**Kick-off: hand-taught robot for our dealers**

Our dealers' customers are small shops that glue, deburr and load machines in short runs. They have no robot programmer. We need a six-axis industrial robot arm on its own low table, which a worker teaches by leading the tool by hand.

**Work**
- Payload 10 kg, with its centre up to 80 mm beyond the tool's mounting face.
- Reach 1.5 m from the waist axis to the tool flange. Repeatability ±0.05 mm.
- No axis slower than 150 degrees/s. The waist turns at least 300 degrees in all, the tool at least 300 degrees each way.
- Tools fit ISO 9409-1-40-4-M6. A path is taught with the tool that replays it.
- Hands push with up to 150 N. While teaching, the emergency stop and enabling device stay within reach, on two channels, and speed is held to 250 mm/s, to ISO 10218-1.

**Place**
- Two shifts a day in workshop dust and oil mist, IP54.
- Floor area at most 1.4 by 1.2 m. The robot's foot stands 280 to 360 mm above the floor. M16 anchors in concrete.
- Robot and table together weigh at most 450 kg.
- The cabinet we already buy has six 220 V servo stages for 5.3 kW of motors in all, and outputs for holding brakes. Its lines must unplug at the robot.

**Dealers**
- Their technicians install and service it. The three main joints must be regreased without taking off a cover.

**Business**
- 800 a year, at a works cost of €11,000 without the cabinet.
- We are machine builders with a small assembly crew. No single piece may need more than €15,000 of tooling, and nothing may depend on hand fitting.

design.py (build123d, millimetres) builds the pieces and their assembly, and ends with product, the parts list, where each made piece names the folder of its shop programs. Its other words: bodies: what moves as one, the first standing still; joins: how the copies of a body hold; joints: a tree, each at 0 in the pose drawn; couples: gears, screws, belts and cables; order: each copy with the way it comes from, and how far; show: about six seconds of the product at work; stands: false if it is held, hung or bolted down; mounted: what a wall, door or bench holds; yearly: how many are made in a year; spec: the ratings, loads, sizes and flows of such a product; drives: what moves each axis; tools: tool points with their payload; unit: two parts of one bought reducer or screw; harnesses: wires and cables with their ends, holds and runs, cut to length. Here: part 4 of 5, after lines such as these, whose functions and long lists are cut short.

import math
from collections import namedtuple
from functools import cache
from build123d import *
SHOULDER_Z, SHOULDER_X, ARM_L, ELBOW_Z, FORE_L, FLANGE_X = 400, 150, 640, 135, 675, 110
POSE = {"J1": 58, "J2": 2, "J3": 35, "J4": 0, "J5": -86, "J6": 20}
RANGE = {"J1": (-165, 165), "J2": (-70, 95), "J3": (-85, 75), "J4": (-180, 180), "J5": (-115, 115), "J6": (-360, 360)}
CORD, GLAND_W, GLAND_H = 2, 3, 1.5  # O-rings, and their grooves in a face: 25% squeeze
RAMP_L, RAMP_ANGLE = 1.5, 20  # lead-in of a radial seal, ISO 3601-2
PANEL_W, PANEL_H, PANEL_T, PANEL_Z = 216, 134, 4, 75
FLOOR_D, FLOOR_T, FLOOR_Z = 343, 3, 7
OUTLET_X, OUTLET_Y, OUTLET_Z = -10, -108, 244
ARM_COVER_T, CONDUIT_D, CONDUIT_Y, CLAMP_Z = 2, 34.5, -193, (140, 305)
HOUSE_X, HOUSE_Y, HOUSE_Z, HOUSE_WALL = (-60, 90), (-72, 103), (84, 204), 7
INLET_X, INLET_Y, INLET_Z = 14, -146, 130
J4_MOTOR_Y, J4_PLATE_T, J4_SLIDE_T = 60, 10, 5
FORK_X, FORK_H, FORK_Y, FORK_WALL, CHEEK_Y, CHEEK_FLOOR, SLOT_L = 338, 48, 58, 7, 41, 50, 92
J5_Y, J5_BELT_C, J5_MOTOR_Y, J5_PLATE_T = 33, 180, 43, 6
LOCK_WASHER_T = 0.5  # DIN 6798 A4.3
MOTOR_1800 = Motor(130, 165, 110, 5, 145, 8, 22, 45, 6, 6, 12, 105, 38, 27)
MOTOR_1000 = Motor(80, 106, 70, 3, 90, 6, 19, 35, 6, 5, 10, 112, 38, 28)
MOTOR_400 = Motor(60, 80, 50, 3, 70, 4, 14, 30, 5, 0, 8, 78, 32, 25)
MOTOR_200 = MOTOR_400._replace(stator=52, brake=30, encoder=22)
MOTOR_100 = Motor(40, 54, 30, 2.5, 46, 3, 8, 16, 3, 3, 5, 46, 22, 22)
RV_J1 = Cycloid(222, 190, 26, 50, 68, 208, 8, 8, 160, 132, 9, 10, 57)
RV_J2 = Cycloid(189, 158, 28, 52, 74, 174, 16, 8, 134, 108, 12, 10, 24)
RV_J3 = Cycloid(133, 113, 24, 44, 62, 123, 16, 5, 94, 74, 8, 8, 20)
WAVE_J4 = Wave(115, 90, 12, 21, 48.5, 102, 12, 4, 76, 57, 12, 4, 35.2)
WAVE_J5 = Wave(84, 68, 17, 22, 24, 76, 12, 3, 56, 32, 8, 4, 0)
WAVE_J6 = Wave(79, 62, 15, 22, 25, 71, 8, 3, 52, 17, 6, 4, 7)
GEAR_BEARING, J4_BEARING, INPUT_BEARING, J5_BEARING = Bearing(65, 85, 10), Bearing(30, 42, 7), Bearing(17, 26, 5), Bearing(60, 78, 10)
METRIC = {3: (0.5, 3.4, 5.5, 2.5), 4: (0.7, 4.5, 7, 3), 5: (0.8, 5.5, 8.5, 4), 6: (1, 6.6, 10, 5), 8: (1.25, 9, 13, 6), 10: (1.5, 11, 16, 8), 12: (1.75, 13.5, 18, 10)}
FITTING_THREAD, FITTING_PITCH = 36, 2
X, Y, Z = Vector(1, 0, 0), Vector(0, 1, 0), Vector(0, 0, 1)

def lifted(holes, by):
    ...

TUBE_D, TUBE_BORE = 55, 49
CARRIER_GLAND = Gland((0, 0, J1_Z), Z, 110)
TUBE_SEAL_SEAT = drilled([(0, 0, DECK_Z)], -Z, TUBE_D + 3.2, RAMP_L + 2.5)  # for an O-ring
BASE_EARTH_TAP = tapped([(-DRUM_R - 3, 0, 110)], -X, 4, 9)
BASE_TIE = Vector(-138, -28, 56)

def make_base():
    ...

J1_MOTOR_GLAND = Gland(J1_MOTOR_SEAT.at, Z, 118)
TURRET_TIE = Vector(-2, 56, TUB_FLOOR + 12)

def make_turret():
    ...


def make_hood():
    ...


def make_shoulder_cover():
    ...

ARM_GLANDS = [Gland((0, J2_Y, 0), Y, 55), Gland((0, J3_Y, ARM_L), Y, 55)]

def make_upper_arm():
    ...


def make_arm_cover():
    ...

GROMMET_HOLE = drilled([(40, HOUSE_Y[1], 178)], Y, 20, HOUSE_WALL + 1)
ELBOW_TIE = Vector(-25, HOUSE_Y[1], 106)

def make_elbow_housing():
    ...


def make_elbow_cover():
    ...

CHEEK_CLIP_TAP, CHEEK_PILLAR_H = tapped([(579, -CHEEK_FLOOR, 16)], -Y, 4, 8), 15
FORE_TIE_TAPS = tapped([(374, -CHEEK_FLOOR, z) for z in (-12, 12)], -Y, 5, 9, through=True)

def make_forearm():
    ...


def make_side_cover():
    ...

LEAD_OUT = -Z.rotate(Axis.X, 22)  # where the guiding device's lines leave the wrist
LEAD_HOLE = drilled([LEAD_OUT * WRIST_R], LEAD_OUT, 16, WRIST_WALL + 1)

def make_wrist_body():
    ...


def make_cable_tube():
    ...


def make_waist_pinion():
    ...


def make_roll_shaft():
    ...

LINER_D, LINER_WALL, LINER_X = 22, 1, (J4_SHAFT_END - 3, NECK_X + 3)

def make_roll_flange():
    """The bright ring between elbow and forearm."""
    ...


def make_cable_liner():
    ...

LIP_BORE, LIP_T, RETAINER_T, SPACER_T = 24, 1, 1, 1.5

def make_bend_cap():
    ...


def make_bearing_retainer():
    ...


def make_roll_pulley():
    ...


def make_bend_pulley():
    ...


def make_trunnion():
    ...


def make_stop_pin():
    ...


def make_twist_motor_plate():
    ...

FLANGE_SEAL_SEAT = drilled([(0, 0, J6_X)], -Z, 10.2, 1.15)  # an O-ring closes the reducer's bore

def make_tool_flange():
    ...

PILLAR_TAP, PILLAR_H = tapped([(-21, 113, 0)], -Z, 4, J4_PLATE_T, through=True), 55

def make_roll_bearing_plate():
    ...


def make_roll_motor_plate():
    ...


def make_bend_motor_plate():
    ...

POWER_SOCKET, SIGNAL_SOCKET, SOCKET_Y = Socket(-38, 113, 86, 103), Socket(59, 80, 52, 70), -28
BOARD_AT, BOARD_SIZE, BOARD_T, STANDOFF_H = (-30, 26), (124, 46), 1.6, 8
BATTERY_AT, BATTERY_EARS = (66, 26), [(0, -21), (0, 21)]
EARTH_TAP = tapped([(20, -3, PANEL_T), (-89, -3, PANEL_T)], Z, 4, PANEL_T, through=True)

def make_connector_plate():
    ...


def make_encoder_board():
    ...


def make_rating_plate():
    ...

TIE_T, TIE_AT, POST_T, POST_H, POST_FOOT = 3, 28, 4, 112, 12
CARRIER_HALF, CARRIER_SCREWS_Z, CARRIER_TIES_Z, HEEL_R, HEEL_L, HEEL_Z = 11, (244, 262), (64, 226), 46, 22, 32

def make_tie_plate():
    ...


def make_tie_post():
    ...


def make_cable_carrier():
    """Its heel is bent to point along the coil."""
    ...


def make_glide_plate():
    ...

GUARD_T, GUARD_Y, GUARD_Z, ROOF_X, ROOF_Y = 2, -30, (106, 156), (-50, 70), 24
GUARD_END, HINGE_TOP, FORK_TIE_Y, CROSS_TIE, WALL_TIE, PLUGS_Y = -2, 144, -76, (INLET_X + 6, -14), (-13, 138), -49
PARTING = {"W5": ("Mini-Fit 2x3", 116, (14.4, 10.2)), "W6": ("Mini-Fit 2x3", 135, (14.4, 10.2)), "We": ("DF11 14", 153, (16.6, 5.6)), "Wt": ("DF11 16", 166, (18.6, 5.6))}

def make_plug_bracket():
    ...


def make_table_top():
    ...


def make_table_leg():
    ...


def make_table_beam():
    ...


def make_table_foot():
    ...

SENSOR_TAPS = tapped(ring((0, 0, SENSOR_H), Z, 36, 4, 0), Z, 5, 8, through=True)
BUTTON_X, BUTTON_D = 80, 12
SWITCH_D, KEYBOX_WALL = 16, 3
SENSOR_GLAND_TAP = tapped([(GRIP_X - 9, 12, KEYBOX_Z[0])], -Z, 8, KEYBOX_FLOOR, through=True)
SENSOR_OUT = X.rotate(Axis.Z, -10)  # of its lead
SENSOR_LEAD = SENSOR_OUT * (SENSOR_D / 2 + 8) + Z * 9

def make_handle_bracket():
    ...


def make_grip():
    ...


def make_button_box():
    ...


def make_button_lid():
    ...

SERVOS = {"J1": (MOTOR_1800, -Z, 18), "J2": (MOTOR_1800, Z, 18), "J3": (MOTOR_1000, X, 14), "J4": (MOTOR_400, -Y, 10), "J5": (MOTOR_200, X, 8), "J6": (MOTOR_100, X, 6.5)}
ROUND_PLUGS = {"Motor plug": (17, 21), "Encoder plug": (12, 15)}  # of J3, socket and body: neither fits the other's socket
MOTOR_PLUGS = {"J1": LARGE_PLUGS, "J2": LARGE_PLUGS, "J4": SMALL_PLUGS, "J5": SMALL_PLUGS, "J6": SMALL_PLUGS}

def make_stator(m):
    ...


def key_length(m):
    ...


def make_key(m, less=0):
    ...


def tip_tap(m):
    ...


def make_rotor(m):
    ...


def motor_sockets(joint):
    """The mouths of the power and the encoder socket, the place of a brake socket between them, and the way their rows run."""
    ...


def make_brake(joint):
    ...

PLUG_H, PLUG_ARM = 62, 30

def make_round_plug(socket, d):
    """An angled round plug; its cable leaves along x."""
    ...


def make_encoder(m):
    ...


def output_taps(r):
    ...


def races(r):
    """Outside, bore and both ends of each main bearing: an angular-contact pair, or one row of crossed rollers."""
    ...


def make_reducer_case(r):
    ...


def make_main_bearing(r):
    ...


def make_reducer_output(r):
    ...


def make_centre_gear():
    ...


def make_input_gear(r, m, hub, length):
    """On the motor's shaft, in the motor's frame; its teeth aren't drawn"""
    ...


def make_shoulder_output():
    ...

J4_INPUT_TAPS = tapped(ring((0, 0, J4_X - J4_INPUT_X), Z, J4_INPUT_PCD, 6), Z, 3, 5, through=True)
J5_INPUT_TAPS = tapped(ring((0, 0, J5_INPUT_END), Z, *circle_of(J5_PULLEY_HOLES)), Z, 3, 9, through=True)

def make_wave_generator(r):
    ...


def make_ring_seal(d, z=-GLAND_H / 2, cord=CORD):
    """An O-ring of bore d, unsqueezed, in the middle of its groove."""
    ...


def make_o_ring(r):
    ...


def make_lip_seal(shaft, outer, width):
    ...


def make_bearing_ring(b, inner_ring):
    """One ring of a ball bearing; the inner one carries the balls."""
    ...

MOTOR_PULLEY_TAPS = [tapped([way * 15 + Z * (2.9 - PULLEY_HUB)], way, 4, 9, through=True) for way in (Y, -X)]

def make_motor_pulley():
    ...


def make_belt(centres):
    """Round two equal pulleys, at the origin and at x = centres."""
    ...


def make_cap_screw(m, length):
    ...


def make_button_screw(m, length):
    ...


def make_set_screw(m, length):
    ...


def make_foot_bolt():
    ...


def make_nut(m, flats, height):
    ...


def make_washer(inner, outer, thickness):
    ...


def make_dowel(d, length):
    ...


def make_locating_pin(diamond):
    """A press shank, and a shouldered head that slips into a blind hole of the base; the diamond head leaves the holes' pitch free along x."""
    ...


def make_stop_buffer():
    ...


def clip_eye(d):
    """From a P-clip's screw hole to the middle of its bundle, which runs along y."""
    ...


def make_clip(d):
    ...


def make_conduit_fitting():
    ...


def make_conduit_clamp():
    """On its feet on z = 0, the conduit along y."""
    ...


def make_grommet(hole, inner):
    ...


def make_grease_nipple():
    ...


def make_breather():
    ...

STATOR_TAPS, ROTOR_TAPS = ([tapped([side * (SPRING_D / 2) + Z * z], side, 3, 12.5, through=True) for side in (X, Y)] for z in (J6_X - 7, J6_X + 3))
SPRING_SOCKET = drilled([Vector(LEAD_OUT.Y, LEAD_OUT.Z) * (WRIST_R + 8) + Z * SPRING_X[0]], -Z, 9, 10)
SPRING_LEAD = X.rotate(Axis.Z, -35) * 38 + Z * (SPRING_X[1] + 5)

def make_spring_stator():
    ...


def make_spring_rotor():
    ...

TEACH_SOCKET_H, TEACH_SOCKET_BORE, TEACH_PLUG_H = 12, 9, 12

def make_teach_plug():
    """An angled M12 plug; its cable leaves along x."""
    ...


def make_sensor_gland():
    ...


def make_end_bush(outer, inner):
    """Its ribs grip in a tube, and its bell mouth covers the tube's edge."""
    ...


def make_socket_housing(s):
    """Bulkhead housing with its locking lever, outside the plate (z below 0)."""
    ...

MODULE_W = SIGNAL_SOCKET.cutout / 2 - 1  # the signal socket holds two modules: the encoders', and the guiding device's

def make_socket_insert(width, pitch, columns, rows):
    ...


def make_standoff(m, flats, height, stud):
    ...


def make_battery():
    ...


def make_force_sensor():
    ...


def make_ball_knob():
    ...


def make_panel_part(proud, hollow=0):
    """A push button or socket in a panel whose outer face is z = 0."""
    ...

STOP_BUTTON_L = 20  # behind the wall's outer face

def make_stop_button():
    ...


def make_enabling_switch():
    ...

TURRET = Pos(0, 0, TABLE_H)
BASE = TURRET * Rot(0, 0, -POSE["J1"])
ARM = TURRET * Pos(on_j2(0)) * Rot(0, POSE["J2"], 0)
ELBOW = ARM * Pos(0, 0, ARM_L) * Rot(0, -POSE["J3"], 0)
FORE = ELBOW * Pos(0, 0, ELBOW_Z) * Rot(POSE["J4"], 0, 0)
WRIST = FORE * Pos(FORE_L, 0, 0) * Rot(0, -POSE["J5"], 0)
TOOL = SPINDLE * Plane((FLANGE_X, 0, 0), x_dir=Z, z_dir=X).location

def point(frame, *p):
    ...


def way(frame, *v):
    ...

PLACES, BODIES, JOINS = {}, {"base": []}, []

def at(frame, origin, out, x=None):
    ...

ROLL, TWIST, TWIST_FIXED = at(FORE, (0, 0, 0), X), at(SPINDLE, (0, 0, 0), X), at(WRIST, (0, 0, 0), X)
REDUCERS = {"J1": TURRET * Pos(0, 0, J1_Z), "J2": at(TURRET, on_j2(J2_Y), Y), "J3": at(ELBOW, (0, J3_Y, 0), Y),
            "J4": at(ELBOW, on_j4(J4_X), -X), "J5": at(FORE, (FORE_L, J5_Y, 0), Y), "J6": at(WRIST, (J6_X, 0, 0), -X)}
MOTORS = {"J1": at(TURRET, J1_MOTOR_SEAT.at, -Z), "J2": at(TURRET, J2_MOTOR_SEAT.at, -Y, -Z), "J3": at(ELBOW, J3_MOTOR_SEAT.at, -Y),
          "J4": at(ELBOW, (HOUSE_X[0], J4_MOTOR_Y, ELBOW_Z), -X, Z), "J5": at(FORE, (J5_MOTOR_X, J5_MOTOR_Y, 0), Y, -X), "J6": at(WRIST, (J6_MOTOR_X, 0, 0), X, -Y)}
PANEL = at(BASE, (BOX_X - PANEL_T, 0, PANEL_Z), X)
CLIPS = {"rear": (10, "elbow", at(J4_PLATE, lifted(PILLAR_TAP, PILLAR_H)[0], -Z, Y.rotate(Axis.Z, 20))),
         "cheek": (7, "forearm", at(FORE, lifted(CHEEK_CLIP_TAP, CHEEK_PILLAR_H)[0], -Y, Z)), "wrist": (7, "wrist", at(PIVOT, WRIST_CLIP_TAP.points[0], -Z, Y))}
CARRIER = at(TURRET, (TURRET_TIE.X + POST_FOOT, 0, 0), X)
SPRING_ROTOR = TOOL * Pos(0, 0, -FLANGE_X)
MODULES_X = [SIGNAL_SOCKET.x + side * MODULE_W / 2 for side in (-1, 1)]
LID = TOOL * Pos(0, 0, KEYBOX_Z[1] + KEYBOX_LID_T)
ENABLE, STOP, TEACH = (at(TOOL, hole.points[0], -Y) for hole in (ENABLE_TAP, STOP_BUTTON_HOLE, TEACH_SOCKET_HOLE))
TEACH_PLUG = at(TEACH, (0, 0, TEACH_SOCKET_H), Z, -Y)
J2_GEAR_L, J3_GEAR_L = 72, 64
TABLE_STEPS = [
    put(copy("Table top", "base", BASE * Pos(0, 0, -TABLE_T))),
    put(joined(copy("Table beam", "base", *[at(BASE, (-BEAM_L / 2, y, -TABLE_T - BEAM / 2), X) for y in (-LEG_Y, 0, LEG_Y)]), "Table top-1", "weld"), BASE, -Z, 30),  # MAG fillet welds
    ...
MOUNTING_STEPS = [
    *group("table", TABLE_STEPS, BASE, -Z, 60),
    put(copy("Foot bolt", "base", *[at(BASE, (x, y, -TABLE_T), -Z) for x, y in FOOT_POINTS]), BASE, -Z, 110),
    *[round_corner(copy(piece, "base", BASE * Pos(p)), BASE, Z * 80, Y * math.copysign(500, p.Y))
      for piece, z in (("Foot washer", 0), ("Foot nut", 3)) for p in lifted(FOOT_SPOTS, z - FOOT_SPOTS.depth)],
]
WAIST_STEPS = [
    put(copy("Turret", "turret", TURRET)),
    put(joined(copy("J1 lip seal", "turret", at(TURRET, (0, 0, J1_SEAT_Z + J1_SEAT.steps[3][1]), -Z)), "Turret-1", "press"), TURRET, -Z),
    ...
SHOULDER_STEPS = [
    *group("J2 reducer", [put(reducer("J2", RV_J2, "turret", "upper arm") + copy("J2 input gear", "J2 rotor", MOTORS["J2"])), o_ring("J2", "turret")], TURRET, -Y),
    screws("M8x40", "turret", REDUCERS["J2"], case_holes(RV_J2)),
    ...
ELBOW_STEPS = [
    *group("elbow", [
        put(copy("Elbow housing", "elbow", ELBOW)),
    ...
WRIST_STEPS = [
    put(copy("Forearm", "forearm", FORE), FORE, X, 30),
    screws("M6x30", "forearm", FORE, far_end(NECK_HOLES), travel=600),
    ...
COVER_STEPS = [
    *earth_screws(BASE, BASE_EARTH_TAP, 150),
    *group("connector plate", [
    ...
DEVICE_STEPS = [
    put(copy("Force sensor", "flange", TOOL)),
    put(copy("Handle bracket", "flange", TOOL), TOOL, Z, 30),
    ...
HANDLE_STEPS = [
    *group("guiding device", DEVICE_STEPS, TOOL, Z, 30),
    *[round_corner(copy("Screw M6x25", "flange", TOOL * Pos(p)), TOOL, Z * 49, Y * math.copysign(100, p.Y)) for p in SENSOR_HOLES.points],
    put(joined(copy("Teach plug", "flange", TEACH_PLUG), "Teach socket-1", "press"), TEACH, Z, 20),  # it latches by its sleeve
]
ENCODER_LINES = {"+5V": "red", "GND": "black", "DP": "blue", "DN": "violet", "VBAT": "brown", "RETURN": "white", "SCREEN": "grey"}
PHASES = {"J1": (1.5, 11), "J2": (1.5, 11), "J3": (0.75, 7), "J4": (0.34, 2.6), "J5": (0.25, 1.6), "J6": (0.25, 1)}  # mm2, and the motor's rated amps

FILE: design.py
# Cores that go elsewhere than to the power plug's pin of their number: J3's earth, and the holding brakes of J1 and J2
OTHER_PINS = {"J3p.4": "J3p.PE", "J1p.5": "J1h.1", "J1p.6": "J1h.2", "J2p.5": "J2h.1", "J2p.6": "J2h.2"}
# The guiding device's lines keep their pin numbers from the base to its socket. A switch's lines: the switch, its terminal, and the net
SWITCH_LINES = [(part, pin, f"{part.upper()}_{(pin + 1) // 2}{'BA'[pin % 2]}") for part, pins in (("enable", 4), ("stop", 4), ("record", 2)) for pin in range(1, pins + 1)]
TEACH_NETS = [*[net for _, _, net in SWITCH_LINES], "+24V", "0V", "FORCE_A", "FORCE_B", "FORCE_SCREEN"]
TEACH_PIN = {net: pin for pin, net in enumerate(TEACH_NETS, 1)}
TEACH_COLOUR = dict(zip(TEACH_NETS, ("orange", "orange", "green", "green", "yellow", "yellow", "red", "red", "violet", "violet", "brown", "blue", "white", "black", "grey")))


def encoder_net(joint, line):
    return {"DP": f"{joint}_DP", "DN": f"{joint}_DN", "RETURN": "GND"}.get(line, line)


def end(on, by, frame, p, out, row=None, **words):
    return {"on": on, "by": by, "at": point(frame, p), "out": way(frame, out), **({"row": way(frame, row)} if row else {}), **words}


def hold(frame, p, along, **by):
    return {**by, "at": point(frame, p), "along": way(frame, along)}


def led(frame, *points):
    return [point(frame, p) for p in points]


def tied(*via):
    return {"via": list(via), "cover": "ties"}


def socket_end(name, x, pins, amps, insert=1):
    return end(f"{name} socket housing-1", f"heavy-duty {pins}", PANEL, (x, SOCKET_Y, 8), Z, X, drawn=f"{name} socket insert-{insert}", amps=amps, keyed="its letter on the socket's frame")


def motor_ends(joint):
    """The power plug, the encoder plug and, where it has its own, the holding brake's."""
    mouths, row = motor_sockets(joint)
    _, out, _ = SERVOS[joint]
    on = f"{joint} motor brake-1"
    if joint == "J3":  # their crimped contacts are clicked in once the leads are through conduit and grommet
        plugs = [end(on, by, MOTORS[joint], p + (PLUG_H, -PLUG_ARM, 0), -Y, drawn=f"{plug}-1", fitted_in_place=True) for p, plug, by in zip(mouths, ROUND_PLUGS, ("M17 7", "M12 8"))]
    else:
        plugs = [end(on, by, MOTORS[joint], p, out, row, **MARKED) for p, by in zip(mouths, MOTOR_PLUGS[joint])]
    return {joint + letter: plug for letter, plug in zip("peh", plugs)}


def parting_plugs(other, out):
    """The wrist's leads part under the elbow's rear cover, so that the J4 belt and the wrist's harness come off without the rest."""
    return {name: end("Plug bracket-1", by, ELBOW, (HOUSE_X[0] - GUARD_T, PLUGS_Y, z), out, Y, mates=f"{other}.{name}", **MARKED) for name, (by, z, _) in PARTING.items()}


def motor_wires(joint, source, target, earth):
    """Source and target: a plug, and the number of pins before this motor's. Earth: mm2, for 0.1 ohm at most from any frame; never thinner than a phase."""
    size, amps = PHASES[joint]
    cores = [("U", size, "red", amps), ("V", size, "white", amps), ("W", size, "black", amps), ("PE", max(earth, size), "green-yellow", 0), ("BRAKE", 0.25, "yellow", 0.8), ("BRAKE_0V", 0.25, "blue", 0.8)]
    return [[net if net == "PE" else f"{joint}_{net}", *[OTHER_PINS.get(name, name) for name in (f"{plug}.{before + pin}" for plug, before in (source, target))], f"{mm2} mm2 flex PTFE {colour}", load]
            for pin, (net, mm2, colour, load) in enumerate(cores, 1)]


def encoder_cable(joint, source, target):
    return {"kind": "6x0.08 screened robot cable", "d": 3.8, "from": source[0], "to": target[0],
            "cores": [[encoder_net(joint, line), str(source[1] + pin), str(target[1] + pin), colour, 0.1] for pin, (line, colour) in enumerate(ENCODER_LINES.items(), 1)]}


def teach_wires(source, target):
    return [[net, f"{source}.{TEACH_PIN[net]}", f"{target}.{TEACH_PIN[net]}", f"AWG28 flex PTFE {TEACH_COLOUR[net]}", 0.1] for net in TEACH_NETS[:-3]]


def teach_cable(source, target, nets=TEACH_NETS[-3:], kind="2x0.08 screened twisted pair robot cable", d=2.2):
    return {"kind": kind, "d": d, "from": source, "to": target, "cores": [[net, str(TEACH_PIN[net]), str(TEACH_PIN[net]), TEACH_COLOUR[net], 0.1] for net in nets]}


TRUNK_R, COIL_R = 11, 15  # from the middle of the trunk, and of its conduit in the base, to what it is tied to
MARKED = {"keyed": "axis number on a sleeve, and the length of its branch"}
ARM_JOINTS, WRIST_JOINTS = ("J1", "J2", "J3", "J4"), {"J5": 0, "J6": 1}
# J1 winds and unwinds a loose coil of the trunk on the base's floor, between the tie plate and the carrier's heel: it is bent, not twisted.
COIL_TURN = 640 - POSE["J1"]
WAIST_COIL = led(BASE, *[X.rotate(Axis.Z, 180 - COIL_TURN * k / 20) * (132 - 3 * k) + Z * max(38 - 4 * k, FLOOR_Z + COIL_R) for k in range(1, 20)])
# J5 winds and unwinds a loose coil of the J6 leads under the right cover, between a clip on the cheek and one on the trunnion.
COIL = led(at(FORE, (FORE_L, 0, 0), -Y), *[X.rotate(Axis.Z, POSE["J5"] + 30 * k) * 30 + Z * min(59 + k, 71) for k in range(18, -2, -1)])
TO_SHOULDER = led(TURRET, (6, -3, 368), (14, -24, 385), (22, -46, 360), (22, -44, 280), (60, -10, 245), (115, 45, 265), (128, 60, 308))
TO_TRUNK = led(BASE, (-200, -60, 48), (-156, -58, 46))
UNDER_ELBOW_MOTOR = led(ELBOW, (-52, 115, 20), (-42, 125, -48), (30, 140, -66), (90, 150, -68))
# The arm's harness is drawn in from the base, plugs first. Its branches differ in length, so that the large plugs pass tube, fittings and conduit one behind another.
ARM_HARNESS = {
    "name": "Arm", "after": "Encoder plug-1",
    "ends": {"power": socket_end("Power", POWER_SOCKET.x, 40, 16), "teach": socket_end("Signal", MODULES_X[1], 25, 4, insert=2),
             "earth": end("Button screw M4x8-5", "ring M4", PANEL, lifted(EARTH_TAP, LOCK_WASHER_T)[0], -Y, Z),
             **{f"{joint}b": {"board": "Encoder board-1", "ref": joint, **MARKED} for joint in PHASES},
             **{name: plug for joint in ARM_JOINTS for name, plug in motor_ends(joint).items()}, **parting_plugs("Wrist", X)},
    "holds": {"base": hold(BASE, BASE_TIE + (0, TIE_AT, -TIE_T - COIL_R), Y, tie="Tie plate-1"),
              "heel": hold(CARRIER, (-HEEL_R - 2 * POST_T - COIL_R, HEEL_Z, -HEEL_L), Z, tie="Cable carrier-1"),
              **{name: hold(CARRIER, (0, z, -TRUNK_R), Y, tie="Cable carrier-1") for name, z in zip(("knee", "throat"), CARRIER_TIES_Z)},
              "post": hold(CARRIER, (0, TURRET_TIE.Z + POST_H, POST_T - TRUNK_R), Y, tie="Tie post-1"),
              "J1y": hold(TURRET, (-17, -10, 410), -Z), "J2y": hold(TURRET, (158, 88, 324), Y),  # the brakes' cores leave the power leads
              "outlet": hold(TURRET, (OUTLET_X, OUTLET_Y - 22, OUTLET_Z), -Y, by="Conduit fitting-1"),
              **{name: hold(ARM, (0, CONDUIT_Y, z), Z, by=f"Conduit clamp-{k}") for k, (name, z) in enumerate(zip(("low", "high"), CLAMP_Z), 1)},
              "inlet": hold(ELBOW, (INLET_X, INLET_Y, INLET_Z - 22), Z, by="Conduit fitting-2"),
              "fork": hold(ELBOW, (INLET_X, FORK_TIE_Y, GUARD_Z[1] + 2 * GUARD_T + 8), Y, tie="Plug bracket-1"),
              "cross": hold(ELBOW, (*CROSS_TIE, GUARD_Z[1] + 2 * GUARD_T + 6), Y, tie="Plug bracket-1"),
              "wall": hold(ELBOW, (WALL_TIE[0], GUARD_Y - GUARD_T - 4, WALL_TIE[1]), (X + Z).normalized(), tie="Plug bracket-1"),
              "grommet": hold(ELBOW, lifted(GROMMET_HOLE, -3)[0], Y, by="Grommet-1"),
              "side": hold(ELBOW, ELBOW_TIE + (0, TIE_T + 4.5, -TIE_AT), -Z, tie="Tie plate-2")},
    "runs": [tied("power", 215, *TO_TRUNK, "base"), tied("teach", 285, *TO_TRUNK, "base"), ["power", 80, "earth"], *[[f"{joint}b", 218 + 4 * k, *TO_TRUNK, "base"] for k, joint in enumerate(PHASES)],
             {"via": ["base", 1080, *WAIST_COIL, "heel"], "cover": "conduit 20"},  # slit polyurethane conduit, which takes the wear of sliding
             {"via": ["heel", 138, *led(TURRET, (-38, -50, 32), (-32, -18, 33), (-10, -4, 42)), "knee", CARRIER_TIES_Z[1] - CARRIER_TIES_Z[0] + 0.1, "throat", 100.3, "post"], "cover": "braid"},
             tied("post", 135, *led(TURRET, (14, 15, 385), (2, 0, 420)), "J1y"), ["J1y", 32, "J1p"], ["J1y", 40, "J1h"],
             ["post", 185, *led(TURRET, (14, 18, 385), (0, 18, 402)), "J1e"],
             tied("post", 450, *TO_SHOULDER, "J2y"), ["J2y", 35, "J2p"], ["J2y", 42, "J2h"], ["post", 480, *TO_SHOULDER, "J2e"],
             tied("post", 345, *led(TURRET, (3, -2, 376), (5, -32, 398), (5, -60, 366), (0, -44, 295), (-10, -70, 248)), "outlet"),
             {"via": ["outlet", 660, *led(TURRET, (-10, -205, 232), (40, -252, 192), (115, -245, 237), (152, -205, 380)), "low", CLAMP_Z[1] - CLAMP_Z[0] + 0.5, "high",
                      457, *led(ARM, (0, -185, 540)), "inlet"], "cover": "conduit 26"},  # deep-ribbed polyurethane robot conduit, 34.5 outside
             {"via": ["inlet", 120, *led(ELBOW, (INLET_X, INLET_Y, 140), (INLET_X, INLET_Y + 12, 165)), "fork", 63, "cross"], "cover": "sleeve"},
             {"via": ["cross", 128, *led(ELBOW, (28, 40, 184), (38, 70, 183)), "grommet", 165, *led(ELBOW, (20, 138, 162), (-22, 114, 115)), "side"], "cover": "sleeve"},
             {"via": ["side", 338, *UNDER_ELBOW_MOTOR, "J3p"], "cover": "sleeve"}, ["side", 353, *UNDER_ELBOW_MOTOR, "J3e"],
             ["cross", 70, "J4p"], ["cross", 66, "J4e"],
             ["fork", 86, "Wt"], ["fork", 96, "We"], {"via": ["fork", 70, *led(ELBOW, (1, -48, 160)), "wall"], "cover": "sleeve"}, ["wall", 44, "W6"], ["wall", 64, "W5"]],
    "wires": [*[wire for k, joint in enumerate(PHASES)
                for wire in motor_wires(joint, ("power", 6 * k), (f"W{k + 1}" if joint in WRIST_JOINTS else f"{joint}p", 0), 0.75 if joint == "J4" else 1.25)],
              *teach_wires("teach", "Wt"), ["PE", "power.PE", "earth.1", "2.5 mm2 green-yellow"]],
    "cables": [*[encoder_cable(joint, (f"{joint}b", 0), ("We", 7 * WRIST_JOINTS[joint]) if joint in WRIST_JOINTS else (f"{joint}e", 0)) for joint in PHASES], teach_cable("teach", "Wt")],
}
WRIST_HARNESS = {
    "name": "Wrist", "after": "Clock spring stator-1",
    "ends": {**parting_plugs("Arm", -X), **{name: plug for joint in WRIST_JOINTS for name, plug in motor_ends(joint).items()},
             "spring": end("Clock spring stator-1", "push-pull 16", TWIST_FIXED, SPRING_SOCKET.points[0], -Z)},
    "holds": {**{name: hold(place, clip_eye(d), Y, by=f"Clip {d}-{PLACES[f'Clip {d}'].index(place) + 1}") for name, (d, _, place) in CLIPS.items()},
              "neck": hold(FORE, (FORE_TIE_TAPS.points[0].X + TIE_AT, 5.5 - CHEEK_FLOOR, 0), X, tie="Tie plate-3"),
              "grommet": hold(WRIST, lifted(LEAD_HOLE, -3)[0], LEAD_OUT, by="Wrist grommet-1")},
    "runs": [*[[plug, length, "rear"] for plug, length in zip(PARTING, (72, 72, 95, 100))],
             {"via": ["rear", 575, *led(ELBOW, (-100, 0, ELBOW_Z), (170, 0, ELBOW_Z)), *led(FORE, (280, -10, 0)), "neck"], "cover": "braid"},
             ["neck", 55, "J5p"], ["neck", 60, "J5e"],
             ["neck", 186, *led(FORE, (465, -68, 8), (525, -69, 20)), "cheek"],
             {"via": ["cheek", 430, *COIL, "wrist"], "cover": "braid"},
             ["wrist", 60, "J6p"], ["wrist", 72, "J6e"],
             {"via": ["wrist", 135, *led(WRIST, (-20, -58, -22), (-13, -42, -3), (-19, -24, -14), (-10, -8, -27)), "grommet", 60, *led(WRIST, LEAD_OUT * 66 + X * 18), "spring"], "cover": "sleeve"}],
    "wires": [*[wire for joint in WRIST_JOINTS for wire in motor_wires(joint, (f"W{joint[1]}", 0), (f"{joint}p", 0), 0.75)], *teach_wires("Wt", "spring")],
    "cables": [*[encoder_cable(joint, ("We", 7 * k), (f"{joint}e", 0)) for joint, k in WRIST_JOINTS.items()], teach_cable("Wt", "spring")],
}
SIGNAL_LINES = [(encoder_net(joint, line), colour) for joint in PHASES for line, colour in list(ENCODER_LINES.items())[:4]]
HARNESSES = [
    ARM_HARNESS,
    WRIST_HARNESS,
    {"name": "Signal", "after": "Battery-1", "ends": {"socket": socket_end("Signal", MODULES_X[0], 25, 4), "board": {"board": "Encoder board-1", "ref": "J7"}},
     "runs": [{"via": ["socket", 110, "board"], "cover": "twisted"}],
     "wires": [[net, f"socket.{pin}", f"board.{pin}", f"AWG26 {colour}", 0.1] for pin, (net, colour) in enumerate(SIGNAL_LINES, 1)]},
    {"name": "Battery", "after": "Battery-1",
     "ends": {"pack": end("Battery-1", "lead", PANEL, (BATTERY_AT[0] - 20, BATTERY_AT[1], PANEL_T + 17), Z, Y, pitch=2), "board": {"board": "Encoder board-1", "ref": "J8"}},
     "runs": [["pack", 45, "board"]], "wires": [["CELL1", "pack.1", "board.1", "AWG26 red", 0.01], ["GND", "pack.2", "board.2", "AWG26 black", 0.01]]},
    {"name": "Earth strap", "after": "Button screw M4x8-4",
     "ends": {"frame": end("Button screw M4x8-4", "ring M4", BASE, lifted(BASE_EARTH_TAP, LOCK_WASHER_T)[0], -Y, -X), "plate": end("Button screw M4x8-6", "ring M4", PANEL, lifted(EARTH_TAP, LOCK_WASHER_T)[1], -Y, Z)},
     "runs": [["frame", 240, "plate"]], "wires": [["PE", "frame.1", "plate.1", "2.5 mm2 flex green-yellow"]]},
    {"name": "Device lead", "after": "Teach plug-1",
     "ends": {"spring": end("Clock spring rotor-1", "mould", SPRING_ROTOR, SPRING_LEAD, Z), "plug": end("Teach socket-1", "M12 17", TEACH_PLUG, (PLUG_ARM, 0, TEACH_PLUG_H), X, drawn="Teach plug-1")},
     "runs": [["spring", 89, *led(TOOL, (45, -39, 30)), "plug"]], "cables": [teach_cable("spring", "plug", TEACH_NETS, "14x0.08 screened twisted pair cable", 5.5)]},
    {"name": "Buttons", "after": "Panel nut-1",  # pins 1 to 10 of the teach socket
     "ends": {"socket": end("Teach socket-1", "solder", TEACH, (2, 0, -14), -Z, Y, pitch=1), "record": end("Push button-1", "solder", LID, (BUTTON_X, 0, -14), -Z, Y, pitch=2.5),
              "enable": end("Enabling switch-1", "lead", ENABLE, (0, 0, -11), -Z, X, pitch=1.5), "stop": end("Stop button-1", "solder", STOP, (0, 0, -STOP_BUTTON_L), -Z, Y, pitch=3)},
     "runs": [["socket", 100, "enable"], ["socket", 65, "stop"], ["socket", 55, "record"]],
     "wires": [[net, f"socket.{TEACH_PIN[net]}", f"{part}.{pin}", f"AWG28 flex {TEACH_COLOUR[net]}", 0.01] for part, pin, net in SWITCH_LINES]},
    {"name": "Sensor", "after": "Panel nut-1",  # pins 11 to 14
     "ends": {"socket": end("Teach socket-1", "solder", TEACH, (-3, 0, -14), -Z, Y, pitch=1), "sensor": end("Force sensor-1", "mould", TOOL, SENSOR_LEAD, SENSOR_OUT)},
     "holds": {"gland": hold(TOOL, lifted(SENSOR_GLAND_TAP, 4)[0], Z, by="Cable gland-1")},
     "runs": [["socket", 40, "gland", 112, *led(TOOL, (48, -8, 49), (57, -30, 38), (58, -22, 15)), "sensor"]],
     "cables": [{"kind": "4x0.08 twisted pair cable", "d": 3, "from": "socket", "to": "sensor",
                 "cores": [[net, str(TEACH_PIN[net]), str(pin), TEACH_COLOUR[net], 0.1] for pin, net in enumerate(TEACH_NETS[len(SWITCH_LINES):-1], 1)]}]},
]


def copies(piece, shape):
    return [place * shape for place in PLACES[piece]]


if __name__ == "__main__":
    assembly = Compound(children=[
        *copies("Table top", make_table_top()),  # Table top
        *copies("Table beam", make_table_beam()),  # Table beam
        *copies("Table leg", make_table_leg()),  # Table leg
        *copies("Table foot", make_table_foot()),  # Table foot
        *copies("Base dowel", make_locating_pin(False)),  # Base dowel
        *copies("Diamond pin", make_locating_pin(True)),  # Diamond pin
        *copies("Turret", make_turret()),  # Turret
        *copies("J1 lip seal", make_lip_seal(55, 72, 8)),  # J1 lip seal
        *copies("J1 reducer case", make_reducer_case(RV_J1)),  # J1 reducer case
        *copies("J1 reducer output", make_reducer_output(RV_J1)),  # J1 reducer output
        *copies("J1 main bearing", make_main_bearing(RV_J1)),  # J1 main bearing
        *copies("J1 centre gear", make_centre_gear()),  # J1 centre gear
        *copies("J1 gear bearing outer ring", make_bearing_ring(GEAR_BEARING, False)),  # J1 gear bearing outer ring
        *copies("J1 gear bearing inner ring", make_bearing_ring(GEAR_BEARING, True)),  # J1 gear bearing inner ring
        *copies("J1 O ring", make_o_ring(RV_J1)),  # J1 O ring
        *copies("Screw M8x40", make_cap_screw(8, 40)),  # Screw M8x40
        *copies("Stop buffer", make_stop_buffer()),  # Stop buffer
        *copies("Stop pin", make_stop_pin()),  # Stop pin
        *copies("Base", make_base()),  # Base
        *copies("O ring 110", make_ring_seal(110)),  # O ring 110
        *copies("Screw M10x30", make_cap_screw(10, 30)),  # Screw M10x30
        *copies("Tube O ring", make_ring_seal(TUBE_D - 0.4, -(RAMP_L + TUBE_SEAL_SEAT.depth) / 2)),  # Tube O ring
        *copies("Cable tube", make_cable_tube()),  # Cable tube
        *copies("Tube bush", make_end_bush(TUBE_D, TUBE_BORE)),  # Tube bush
        *copies("Screw M4x12", make_cap_screw(4, 12)),  # Screw M4x12
        *copies("Tie plate", make_tie_plate()),  # Tie plate
        *copies("Button screw M5x10", make_button_screw(5, 10)),  # Button screw M5x10
        *copies("Foot bolt", make_foot_bolt()),  # Foot bolt
        *copies("Foot washer", make_washer(17, 30, 3)),  # Foot washer
        *copies("Foot nut", make_nut(16, 24, 14.8)),  # Foot nut
        *copies("Grease plug M6x6", make_set_screw(6, 6)),  # Grease plug M6x6
        *copies("Grease plug M10x10", make_set_screw(10, 10)),  # Grease plug M10x10
        *copies("Grease nipple", make_grease_nipple()),  # Grease nipple
        *copies("O ring 118", make_ring_seal(118)),  # O ring 118
        *copies("J1 motor stator", make_stator(MOTOR_1800)),  # J1 motor stator
        *copies("J1 motor brake", make_brake("J1")),  # J1 motor brake
        *copies("J1 motor encoder", make_encoder(MOTOR_1800)),  # J1 motor encoder
        *copies("J1 motor rotor", make_rotor(MOTOR_1800)),  # J1 motor rotor
        *copies("Key 6x32", make_key(MOTOR_1800)),  # Key 6x32
        *copies("Waist pinion", make_waist_pinion()),  # Waist pinion
        *copies("Pinion washer", make_washer(6.6, 28, 2.5)),  # Pinion washer
        *copies("Screw M6x16", make_cap_screw(6, 16)),  # Screw M6x16
        *copies("Screw M8x25", make_cap_screw(8, 25)),  # Screw M8x25
        *copies("Tie post", make_tie_post()),  # Tie post
        *copies("Cable carrier", make_cable_carrier()),  # Cable carrier
        *copies("Glide plate", make_glide_plate()),  # Glide plate
        *copies("Screw M5x12", make_cap_screw(5, 12)),  # Screw M5x12
        *copies("Conduit fitting", make_conduit_fitting()),  # Conduit fitting
        *copies("J2 reducer case", make_reducer_case(RV_J2)),  # J2 reducer case
        *copies("J2 reducer output", make_shoulder_output()),  # J2 reducer output
        *copies("J2 main bearing", make_main_bearing(RV_J2)),  # J2 main bearing
        *copies("J2 input gear", make_input_gear(RV_J2, MOTOR_1800, 40, J2_GEAR_L)),  # J2 input gear
        *copies("J2 O ring", make_o_ring(RV_J2)),  # J2 O ring
        *copies("J2 lip seal", make_lip_seal(40, 55, 8)),  # J2 lip seal
        *copies("J2 motor stator", make_stator(MOTOR_1800)),  # J2 motor stator
        *copies("J2 motor brake", make_brake("J2")),  # J2 motor brake
        *copies("J2 motor encoder", make_encoder(MOTOR_1800)),  # J2 motor encoder
        *copies("J2 motor rotor", make_rotor(MOTOR_1800)),  # J2 motor rotor
        *copies("Screw M6x40", make_cap_screw(6, 40)),  # Screw M6x40
        *copies("Upper arm", make_upper_arm()),  # Upper arm
        *copies("O ring 55", make_ring_seal(55)),  # O ring 55
        *copies("Conduit clamp", make_conduit_clamp()),  # Conduit clamp
        *copies("Elbow housing", make_elbow_housing()),  # Elbow housing
        *copies("J3 reducer case", make_reducer_case(RV_J3)),  # J3 reducer case

        *copies("J3 reducer output", make_reducer_output(RV_J3)),  # J3 reducer output
        *copies("J3 main bearing", make_main_bearing(RV_J3)),  # J3 main bearing
        *copies("J3 input gear", make_input_gear(RV_J3, MOTOR_1000, 35, J3_GEAR_L)),  # J3 input gear
        *copies("J3 O ring", make_o_ring(RV_J3)),  # J3 O ring
        *copies("Screw M5x35", make_cap_screw(5, 35)),  # Screw M5x35
        *copies("J3 lip seal", make_lip_seal(35, 47, 7)),  # J3 lip seal
        *copies("J3 motor stator", make_stator(MOTOR_1000)),  # J3 motor stator
        *copies("J3 motor brake", make_brake("J3")),  # J3 motor brake
        *copies("J3 motor encoder", make_encoder(MOTOR_1000)),  # J3 motor encoder
        *copies("J3 motor rotor", make_rotor(MOTOR_1000)),  # J3 motor rotor
        *copies("Key 6x25", make_key(MOTOR_1000)),  # Key 6x25
        *copies("Screw M6x20", make_cap_screw(6, 20)),  # Screw M6x20
        *copies("Screw M5x40", make_cap_screw(5, 40)),  # Screw M5x40
        *copies("Grommet", make_grommet(GROMMET_HOLE, 7)),  # Grommet
        *copies("Breather", make_breather()),  # Breather
        *copies("Plug bracket", make_plug_bracket()),  # Plug bracket
        *copies("Button screw M6x8", make_button_screw(6, 8)),  # Button screw M6x8
        *copies("Motor plug", make_round_plug(*ROUND_PLUGS["Motor plug"])),  # Motor plug
        *copies("Encoder plug", make_round_plug(*ROUND_PLUGS["Encoder plug"])),  # Encoder plug
        *copies("J4 reducer case", make_reducer_case(WAVE_J4)),  # J4 reducer case
        *copies("J4 reducer output", make_reducer_output(WAVE_J4)),  # J4 reducer output
        *copies("J4 main bearing", make_main_bearing(WAVE_J4)),  # J4 main bearing
        *copies("J4 wave generator", make_wave_generator(WAVE_J4)),  # J4 wave generator
        *copies("Roll shaft", make_roll_shaft()),  # Roll shaft
        *copies("Screw M3x10", make_cap_screw(3, 10)),  # Screw M3x10
        *copies("Screw M4x16", make_cap_screw(4, 16)),  # Screw M4x16
        *copies("Roll motor plate", make_roll_motor_plate()),  # Roll motor plate
        *copies("Roll bearing plate", make_roll_bearing_plate()),  # Roll bearing plate
        *copies("Plate dowel", make_dowel(5, 16)),  # Plate dowel
        *copies("J4 bearing outer ring", make_bearing_ring(J4_BEARING, False)),  # J4 bearing outer ring
        *copies("J4 bearing inner ring", make_bearing_ring(J4_BEARING, True)),  # J4 bearing inner ring
        *copies("J4 motor stator", make_stator(MOTOR_400)),  # J4 motor stator
        *copies("J4 motor brake", make_brake("J4")),  # J4 motor brake
        *copies("J4 motor encoder", make_encoder(MOTOR_400)),  # J4 motor encoder
        *copies("J4 motor rotor", make_rotor(MOTOR_400)),  # J4 motor rotor
        *copies("Key 5x16", make_key(MOTOR_400)),  # Key 5x16
        *copies("Screw M4x25", make_cap_screw(4, 25)),  # Screw M4x25
        *copies("Slide washer", make_washer(5.3, 10, 1)),  # Slide washer
        *copies("Motor pulley", make_motor_pulley()),  # Motor pulley
        *copies("Set screw M4x8", make_set_screw(4, 8)),  # Set screw M4x8
        *copies("Screw M5x20", make_cap_screw(5, 20)),  # Screw M5x20
        *copies("Clip pillar", make_standoff(4, 7, PILLAR_H, 8)),  # Clip pillar
        *copies("Clip 10", make_clip(10)),  # Clip 10
        *copies("Roll pulley", make_roll_pulley()),  # Roll pulley
        *copies("Set screw M4x5", make_set_screw(4, 5)),  # Set screw M4x5
        *copies("J4 belt", make_belt(J4_MOTOR_Y)),  # J4 belt
        *copies("Roll flange", make_roll_flange()),  # Roll flange
        *copies("Cable liner", make_cable_liner()),  # Cable liner
        *copies("Liner bush", make_end_bush(LINER_D, LINER_D - 2 * LINER_WALL)),  # Liner bush
        *copies("Forearm", make_forearm()),  # Forearm
        *copies("Screw M6x30", make_cap_screw(6, 30)),  # Screw M6x30
        *copies("Set screw M6x6", make_set_screw(6, 6)),  # Set screw M6x6
        *copies("Wrist body", make_wrist_body()),  # Wrist body
        *copies("J5 reducer case", make_reducer_case(WAVE_J5)),  # J5 reducer case
        *copies("J5 reducer output", make_reducer_output(WAVE_J5)),  # J5 reducer output
        *copies("J5 main bearing", make_main_bearing(WAVE_J5)),  # J5 main bearing
        *copies("J5 wave generator", make_wave_generator(WAVE_J5)),  # J5 wave generator
        *copies("Bend cap", make_bend_cap()),  # Bend cap
        *copies("J5 input bearing outer ring", make_bearing_ring(INPUT_BEARING, False)),  # J5 input bearing outer ring
        *copies("J5 input bearing inner ring", make_bearing_ring(INPUT_BEARING, True)),  # J5 input bearing inner ring
        *copies("Bearing retainer", make_bearing_retainer()),  # Bearing retainer
        *copies("Bearing spacer", make_washer(INPUT_BEARING.bore, 20, SPACER_T)),  # Bearing spacer
        *copies("Screw M3x16", make_cap_screw(3, 16)),  # Screw M3x16
        *copies("J5 bearing outer ring", make_bearing_ring(J5_BEARING, False)),  # J5 bearing outer ring
        *copies("J5 bearing inner ring", make_bearing_ring(J5_BEARING, True)),  # J5 bearing inner ring
        *copies("Trunnion", make_trunnion()),  # Trunnion
        *copies("Clip 7", make_clip(7)),  # Clip 7
        *copies("Short pillar", make_standoff(4, 7, CHEEK_PILLAR_H, 6)),  # Short pillar
        *copies("Button screw M3x6", make_button_screw(3, 6)),  # Button screw M3x6
        *copies("J5 motor stator", make_stator(MOTOR_200)),  # J5 motor stator
        *copies("J5 motor brake", make_brake("J5")),  # J5 motor brake
        *copies("J5 motor encoder", make_encoder(MOTOR_200)),  # J5 motor encoder
        *copies("J5 motor rotor", make_rotor(MOTOR_200)),  # J5 motor rotor
        *copies("Bend motor plate", make_bend_motor_plate()),  # Bend motor plate
        *copies("Bend pulley", make_bend_pulley()),  # Bend pulley
        *copies("J5 belt", make_belt(J5_BELT_C)),  # J5 belt
        *copies("J6 motor stator", make_stator(MOTOR_100)),  # J6 motor stator
        *copies("J6 motor brake", make_brake("J6")),  # J6 motor brake
        *copies("J6 motor encoder", make_encoder(MOTOR_100)),  # J6 motor encoder
        *copies("J6 motor rotor", make_rotor(MOTOR_100)),  # J6 motor rotor
        *copies("Key 3x10", make_key(MOTOR_100)),  # Key 3x10
        *copies("Twist motor plate", make_twist_motor_plate()),  # Twist motor plate
        *copies("J6 reducer case", make_reducer_case(WAVE_J6)),  # J6 reducer case
        *copies("J6 reducer output", make_reducer_output(WAVE_J6)),  # J6 reducer output
        *copies("J6 main bearing", make_main_bearing(WAVE_J6)),  # J6 main bearing
        *copies("J6 wave generator", make_wave_generator(WAVE_J6)),  # J6 wave generator
        *copies("Screw M3x20", make_cap_screw(3, 20)),  # Screw M3x20
        *copies("Tool flange", make_tool_flange()),  # Tool flange
        *copies("Flange O ring", make_ring_seal(7, -FLANGE_SEAL_SEAT.depth / 2, 1.5)),  # Flange O ring
        *copies("Wrist grommet", make_grommet(LEAD_HOLE, 5)),  # Wrist grommet
        *copies("Clock spring stator", make_spring_stator()),  # Clock spring stator
        *copies("Clock spring rotor", make_spring_rotor()),  # Clock spring rotor
        *copies("Set screw M3x12", make_set_screw(3, 12)),  # Set screw M3x12
        *copies("Screw M4x20", make_cap_screw(4, 20)),  # Screw M4x20
        *copies("Button screw M4x8", make_button_screw(4, 8)),  # Button screw M4x8
        *copies("Connector plate", make_connector_plate()),  # Connector plate
        *copies("Power socket housing", make_socket_housing(POWER_SOCKET)),  # Power socket housing
        *copies("Power socket insert", make_socket_insert(POWER_SOCKET.cutout - 2, 6.5, 10, 4)),  # Power socket insert
        *copies("Signal socket housing", make_socket_housing(SIGNAL_SOCKET)),  # Signal socket housing
        *copies("Signal socket insert", make_socket_insert(MODULE_W - 1, 4, 5, 5)),  # Signal socket insert
        *copies("Screw M4x10", make_cap_screw(4, 10)),  # Screw M4x10
        *copies("Earth lock washer", make_washer(4.3, 8, LOCK_WASHER_T)),  # Earth lock washer
        *copies("Standoff", make_standoff(3, 5.5, STANDOFF_H, PANEL_T)),  # Standoff
        *copies("Encoder board", make_encoder_board()),  # Encoder board
        *copies("Battery", make_battery()),  # Battery
        *copies("Rating plate", make_rating_plate()),  # Rating plate
        *copies("Hood", make_hood()),  # Hood
        *copies("Screw M5x16", make_cap_screw(5, 16)),  # Screw M5x16
        *copies("Shoulder cover", make_shoulder_cover()),  # Shoulder cover
        *copies("Button screw M5x8", make_button_screw(5, 8)),  # Button screw M5x8
        *copies("Arm cover", make_arm_cover()),  # Arm cover
        *copies("Elbow cover", make_elbow_cover()),  # Elbow cover
        *copies("Side cover", make_side_cover()),  # Side cover
        *copies("Tool dowel", make_dowel(6, 12)),  # Tool dowel
        *copies("Force sensor", make_force_sensor()),  # Force sensor
        *copies("Cable gland", make_sensor_gland()),  # Cable gland
        *copies("Screw M6x25", make_cap_screw(6, 25)),  # Screw M6x25
        *copies("Handle bracket", make_handle_bracket()),  # Handle bracket
        *copies("Grip", make_grip()),  # Grip
        *copies("Button box", make_button_box()),  # Button box
        *copies("Screw M5x60", make_cap_screw(5, 60)),  # Screw M5x60
        *copies("Ball knob", make_ball_knob()),  # Ball knob
        *copies("Button lid", make_button_lid()),  # Button lid
        *copies("Push button", make_panel_part(3)),  # Push button
        *copies("Enabling switch", make_enabling_switch()),  # Enabling switch
        *copies("Stop button", make_stop_button()),  # Stop button
        *copies("Stop button nut", make_nut(SWITCH_D, 19, 3)),  # Stop button nut
        *copies("Teach socket", make_panel_part(TEACH_SOCKET_H, TEACH_SOCKET_BORE)),  # Teach socket
        *copies("Teach plug", make_teach_plug()),  # Teach plug
        *copies("Panel nut", make_nut(12, 15, 2.5)),  # Panel nut
        *copies("Button screw M3x8", make_button_screw(3, 8)),  # Button screw M3x8
    ])


# ---------------------------------------------------------------- the product

RED, BLACK, GREY = "#dc3f28 paint", "#1b1c1e paint", "#45484c paint"
MADE = {
    ("cast iron", BLACK): ["Base"],
    ("cast iron", RED): ["Turret"],
    ("ductile iron", RED): ["Upper arm"],
    ("aluminium A356", RED): ["Hood", "Elbow housing", "Elbow cover", "Forearm", "Side cover", "Wrist body"],
    ("aluminium 3003-H14", RED): ["Shoulder cover"],
    ("steel DC01", RED): ["Arm cover"],
    ("mild steel S235", BLACK): ["Connector plate"],
    ("mild steel S235", "zinc steel"): ["Roll motor plate", "Bend motor plate", "Tie plate", "Tie post", "Cable carrier"],
    ("steel DC01", "zinc steel"): ["Plug bracket"],
    ("acetal (POM)", "black plastic"): ["Glide plate"],
    ("mild steel S235", GREY): ["Table top", "Table leg", "Table beam", "Table foot"],
    ("steel C45", "blackened steel"): ["Cable tube", "Roll shaft", "Trunnion"],
    ("steel C45", "nickel"): ["Roll flange", "Tool flange"],
    ("case-hardening steel 16MnCr5", "steel"): ["Waist pinion"],
    ("stainless steel 304", "stainless steel"): ["Cable liner", "Bearing retainer"],
    ("aluminium 6061-T6", "aluminium"): ["Roll bearing plate", "Bend cap", "Twist motor plate", "Roll pulley", "Bend pulley", "Handle bracket", "Button box"],
    ("aluminium 5052-H32", "aluminium"): ["Rating plate", "Button lid"],
    ("alloy steel 42CrMo4", "blackened steel"): ["Stop pin"],
    ("aluminium A356", BLACK): ["Grip"],
    ("FR4", "green"): ["Encoder board"],
}


def threads(holes, male=False):
    return [{"male": male, "d": holes.d, "pitch": METRIC[holes.d][0], "from": list(p), "to": list(p - holes.out * holes.depth)} for p in holes.points]


def thread(d, pitch, z0, z1, male=True):
    return [{"male": male, "d": d, "pitch": pitch, "from": [0, 0, z0], "to": [0, 0, z1]}]


def unit(name, material, finish, grams, tapped_holes=None, **words):
    return {"bought": name, "material": material, "finish": finish, "grams": grams, **({"threads": tapped_holes} if tapped_holes else {}), **words}


def servo_pieces(joint, rating, grams):
    m = SERVOS[joint][0]
    name = f"AC servo motor {rating}, 220 V, {PHASES[joint][1]} A, 3000 rpm ({4000 if m.frame > 80 else 5000} at most), with shaft seal, 24 V spring brake and absolute encoder"
    return {f"{joint} motor stator": unit(name, "steel", BLACK, round(0.56 * grams)), f"{joint} motor brake": unit(name, "steel", BLACK, round(0.19 * grams)),
            f"{joint} motor encoder": unit(name, "PA6", "black plastic", round(0.03 * grams)),
            f"{joint} motor rotor": unit(name, "steel", "bright steel", round(0.22 * grams), m.tip and threads(tip_tap(m)))}


def reducer_pieces(joint, r, name, grams, input_piece, input_grams, input_taps=None):
    outer, inner, z0, z1 = races(r)[0]
    case, output = (0.55, 0.42) if r in (RV_J1, RV_J2, RV_J3) else (0.4, 0.45) if r == WAVE_J5 else (0.55, 0.3)  # shares of the unit's mass
    return {f"{joint} reducer case": unit(name, "alloy steel", "bright steel", round(case * grams)),
            f"{joint} reducer output": unit(name, "alloy steel", "bright steel", round(output * grams), threads(output_taps(r))),
            f"{joint} main bearing": unit(name, "bearing steel", "grey steel", round(0.0045 * (outer ** 2 - inner ** 2) * (z1 - z0))),
            f"{joint} {input_piece}": unit(name, "alloy steel", "grey steel", input_grams, input_taps and threads(input_taps))}


STANDARDS = {"Screw": "ISO4762", "Button screw": "ISO7380", "Set screw": "ISO4026", "Grease plug": "ISO4026"}
PIECES = {
    **{name: {"folder": name.lower().replace(" ", "_"), "material": material, "finish": finish} for (material, finish), names in MADE.items() for name in names},
    **{name: {"bought": f"{STANDARDS[kind]} {size}", "finish": "blackened steel"} for name in PLACES for kind, _, size in [name.rpartition(" ")] if kind in STANDARDS},
    **servo_pieces("J1", "1.8 kW, 6 N m, frame 130, plugs to the rear", 8200), **servo_pieces("J2", "1.8 kW, 6 N m, frame 130, plugs to the front", 8200),
    **servo_pieces("J3", "1 kW, 3.2 N m, frame 80", 3800), **servo_pieces("J4", "400 W, 1.27 N m, frame 60", 1700),
    **servo_pieces("J5", "200 W, 0.64 N m, frame 60", 1200), **servo_pieces("J6", "100 W, 0.32 N m, frame 40", 600),
    **reducer_pieces("J1", RV_J1, "cycloidal reducer 50C, hollow, 32.54 to 1, 490 N m, with centre gear module 2, 70 teeth", 13200, "centre gear", 1800),
    **reducer_pieces("J2", RV_J2, "cycloidal reducer 80N, 141 to 1, 784 N m, with input gear", 9300, "input gear", 350),
    **reducer_pieces("J3", RV_J3, "cycloidal reducer 25N, 107.66 to 1, 245 N m, with input gear", 3800, "input gear", 220),
    **reducer_pieces("J4", WAVE_J4, "strain wave reducer, size 25 with through shaft 29 and raised output, 80 to 1, 63 N m", 1700, "wave generator", 300, J4_INPUT_TAPS),
    **reducer_pieces("J5", WAVE_J5, "strain wave reducer, flat unit 20 with input shaft, 100 to 1, 28 N m", 650, "wave generator", 140, J5_INPUT_TAPS),
    **reducer_pieces("J6", WAVE_J6, "strain wave reducer, flat unit 17, 50 to 1, 11 N m", 520, "wave generator", 100),
    **{name: unit(f"O-ring {size} x {CORD} NBR", "rubber NBR", "black rubber", round(size / 80, 1))
       for name, size in (("J1 O ring", 185), ("J2 O ring", 154), ("J3 O ring", 109), ("Tube O ring", 54), *[(f"O ring {g.d}", g.d) for g in (CARRIER_GLAND, J1_MOTOR_GLAND, *ARM_GLANDS)])},
    **{f"{joint} lip seal": unit(f"shaft seal DIN 3760 A {size} NBR", "rubber NBR", "black rubber", 20) for joint, size in (("J1", "55 x 72 x 8"), ("J2", "40 x 55 x 8"), ("J3", "35 x 47 x 7"))},
    **{f"{name} bearing {side} ring": unit(f"ball bearing {size}, {b.bore} x {b.od} x {b.width}", "bearing steel", "bright steel", grams / 2) for side in ("inner", "outer")
       for name, size, b, grams in (("J1 gear", "6813", GEAR_BEARING, 126), ("J4", "6806-2RS", J4_BEARING, 28), ("J5 input", "6803-2RS", INPUT_BEARING, 8), ("J5", "6812-2RS", J5_BEARING, 104))},
    **{f"{joint} belt": unit(f"timing belt HTD 5M, 9 wide, endless, {length} long", "rubber", "black rubber", length // 28, flexible=True) for joint, length in (("J4", 260), ("J5", 500))},
    **{f"Key {m.key}x{key_length(m)}": unit(f"parallel key DIN 6885 A {m.key} x {m.key} x {key_length(m)}", "steel C45", "bright steel", round(m.key ** 2 * key_length(m) / 130, 1))
       for m in (MOTOR_1800, MOTOR_1000, MOTOR_400, MOTOR_100)},
    **{f"{name} socket {part}": unit(f"heavy-duty bulkhead connector {size}", material, finish, grams)
       for name, size in (("Power", "16B, 40 pins, 500 V 16 A"), ("Signal", "6B, two modules of 25 pins, 50 V 4 A"))
       for part, material, finish, grams in (("housing", "aluminium", "grey paint", 130), ("insert", "PC", "grey plastic", 70))},
    "Motor pulley": unit("timing pulley HTD 5M, 28 teeth, 9 mm belt, bore 14, keyway", "aluminium 6061", "aluminium", 55, [t for tap in MOTOR_PULLEY_TAPS for t in threads(tap)]),
    "Stop buffer": unit("polyurethane buffer sleeve 32 x 20 x 26, 90 Shore A", "TPU", "#dc3f28 plastic", 15),
    "Conduit fitting": unit("straight fitting M36 x 2 for corrugated conduit AD34.5", "PA6", "black plastic", 35, thread(FITTING_THREAD, FITTING_PITCH, 0, -12)),
    "Conduit clamp": unit("split clamp for corrugated conduit AD34.5", "PA6", "black plastic", 14),
    "Motor plug": unit("angled power plug M17, quick lock, 6 pins and earth, 630 V 14 A, IP67", "PA6", "black plastic", 55),
    "Encoder plug": unit("angled screened plug M12 A, push-pull, 8 pins, 30 V 2 A, IP67", "PA6", "black plastic", 25),
    **{f"Clip {d}": unit(f"nylon P-clip {d}, hole 4.5", "PA6", "black plastic", 1) for d in (7, 10)},
    **{name: unit(f"hexagon standoff M4 x {h}, male and female", "steel", "zinc steel", h / 3, thread(4, 0.7, 0, -stud) + thread(4, 0.7, h, h - 8, False))
       for name, h, stud in (("Clip pillar", PILLAR_H, 8), ("Short pillar", CHEEK_PILLAR_H, 6))},
    "Tube bush": unit("ribbed end bush for tube 55 x 3", "PA6", "black plastic", 8),
    "Flange O ring": unit("O-ring 7 x 1.5 NBR", "rubber NBR", "black rubber", 0.1),
    "Liner bush": unit("ribbed end bush for tube 22 x 1", "PA6", "black plastic", 1),
    "Grommet": unit("slit rubber grommet, hole 20, bore 7, wall 7", "rubber", "black rubber", 4),
    "Wrist grommet": unit("slit rubber grommet, hole 16, bore 5, wall 7", "rubber", "black rubber", 2.5),
    "Grease nipple": unit("grease nipple DIN 71412 A M6", "steel", "zinc steel", 3, thread(6, 1, 0, -5.5)),
    "Breather": unit("breather plug M6 with membrane, IP67", "brass", "nickel", 11, thread(6, 1, 0, -6)),
    "Bearing spacer": unit("ground spacer ring 17 x 20 x 1.5", "steel", "bright steel", 1),
    **{f"Clock spring {part}": unit("clock spring rotary connector, bore 62, 16 ways, 50 V 1 A, 400 degrees each way, with push-pull socket and lead", "PA6", "grey plastic", grams,
                                    [t for tap in taps for t in threads(tap)]) for part, grams, taps in (("stator", 45, STATOR_TAPS), ("rotor", 22, ROTOR_TAPS))},
    "Teach plug": unit("angled screened plug M12 A, push-pull, 17 pins, 30 V 1.5 A, IP67", "PA6", "black plastic", 14),
    "Standoff": unit("hexagon standoff M3 x 8, male and female", "brass", "nickel", 2, thread(3, 0.5, 0, -PANEL_T) + thread(3, 0.5, STANDOFF_H, 2, False)),
    "Battery": unit("encoder battery pack 3.6 V 5.2 Ah, 2 x ER14505 primary cells in a holder, fused, with leads", "ABS", "black plastic", 52),
    "Force sensor": unit("six-axis force and torque sensor 500 N, 20 N m, 24 V, RS-485, with lead", "aluminium", "dark grey paint", 220, threads(SENSOR_TAPS)),
    "Cable gland": unit("cable gland M8 for 2.5 to 3.5", "brass", "nickel", 8, thread(8, 1.25, 0, -6)),
    "Ball knob": unit("ball knob DIN 319, 32, stud M8", "bakelite", "black plastic", 30, thread(8, 1.25, 0, -12)),
    "Push button": unit("panel push button 12 mm, momentary, 24 V 2 A", "stainless steel", "stainless steel", 8, thread(BUTTON_D, 1, 0, -12)),
    "Enabling switch": unit("three-position enabling switch 16 mm, off-on-off, two contacts, IEC 60947-5-8, 24 V 1 A, with leads", "PA6", "black rubber", 10, thread(SWITCH_D, 1, 0, -11)),
    "Stop button": unit("emergency stop button 16 mm, 30 mm head, twist release, 2 NC, 24 V 1 A", "PA6", "red plastic", 18, thread(SWITCH_D, 1, 0, -STOP_BUTTON_L)),
    "Stop button nut": unit("hex lock nut M16x1, 19 across flats, 3 high", "brass", "nickel", 3, thread(SWITCH_D, 1, 0, 3, False)),
    "Teach socket": unit("circular connector M12 A, 17 pins, panel, 1.5 A", "brass", "nickel", 12, thread(BUTTON_D, 1, 0, -12)),
    "Panel nut": unit("hex lock nut M12x1, 15 across flats, 2.5 high", "brass", "nickel", 2, thread(BUTTON_D, 1, 0, 2.5, False)),
    "Pinion washer": unit("shaft end washer 6.6 x 28 x 2.5", "steel", "blackened steel", 11),
    "Slide washer": {"bought": "ISO7089 M5", "finish": "zinc steel"},
    "Earth lock washer": unit("serrated lock washer DIN 6798 A4.3", "steel", "zinc steel", 0.14),
    "Foot bolt": {"bought": "ISO4017 M16x100", "finish": "blackened steel"},
    "Foot washer": {"bought": "ISO7089 M16", "finish": "blackened steel"},
    "Foot nut": {"bought": "ISO4032 M16", "finish": "blackened steel"},
    "Base dowel": unit("locating pin 12, round head, press shank 10", "steel", "bright steel", 21),
    "Diamond pin": unit("locating pin 12, diamond head, press shank 10", "steel", "bright steel", 17),
    "Plate dowel": {"bought": "ISO2338 5x16"},
    "Tool dowel": {"bought": "ISO2338 6x12"},
}

# joint: the link that carries it, the link that it moves, their frame, and the axis in it
AXES = {"J1": ("base", "turret", TURRET, Z), "J2": ("turret", "upper arm", ARM, Y), "J3": ("upper arm", "elbow", ELBOW, -Y),
        "J4": ("elbow", "forearm", FORE, X), "J5": ("forearm", "wrist", WRIST, -Y), "J6": ("wrist", "flange", WRIST, -X)}
MOTOR_BODY = {"J1": "turret", "J2": "turret", "J3": "elbow", "J4": "elbow", "J5": "forearm", "J6": "wrist"}
# Rated and peak N m: the lesser of motor x ratio x efficiency (0.8 cycloidal, 0.7 strain wave) and the reducer's rating, J2's peak as its stage is set; degrees a second
RATINGS = {"J1": (460, 1225, 190), "J2": (676, 1700, 160), "J3": (245, 612, 180), "J4": (63, 137, 250), "J5": (28, 57, 270), "J6": (11, 23, 336)}


def spinner(name, on, frame, axis):
    return {"name": name, "type": "hinge", "on": on, "moves": name, "at": point(frame, 0, 0, 0), "axis": axis}


def grease_flow(*ports):
    """From inlet to outlet, each a frame and its port."""
    return {"of": "grease", "bar": 0.3, "bore": 4, **{mouth: point(frame, lifted(port, -port.depth)[0]) for mouth, (frame, port) in zip(("in", "out"), ports)}}


def axis_of(joint):
    return way(*AXES[joint][2:])


product = {
    "name": "Six-axis industrial robot arm, 10 kg, 1.5 m",
    "yearly": 800,
    "pieces": PIECES,
    "bodies": BODIES,
    "joins": JOINS,
    "joints": [
        *[{"name": joint, "type": "hinge", "on": on, "moves": moves, "at": point(REDUCERS[joint], 0, 0, 0) if joint in ("J1", "J4", "J6") else point(frame, 0, 0, 0),
           "axis": axis_of(joint), "range": [end - POSE[joint] for end in RANGE[joint]]} for joint, (on, moves, frame, _) in AXES.items()],
        *[spinner(f"{joint} rotor", body, MOTORS[joint], axis_of(joint)) for joint, body in MOTOR_BODY.items()],
        *[spinner(f"{joint} {part}", MOTOR_BODY[joint], REDUCERS[joint], axis_of(joint)) for joint, part in (("J1", "gear"), ("J4", "shaft"), ("J5", "input"))],
    ],
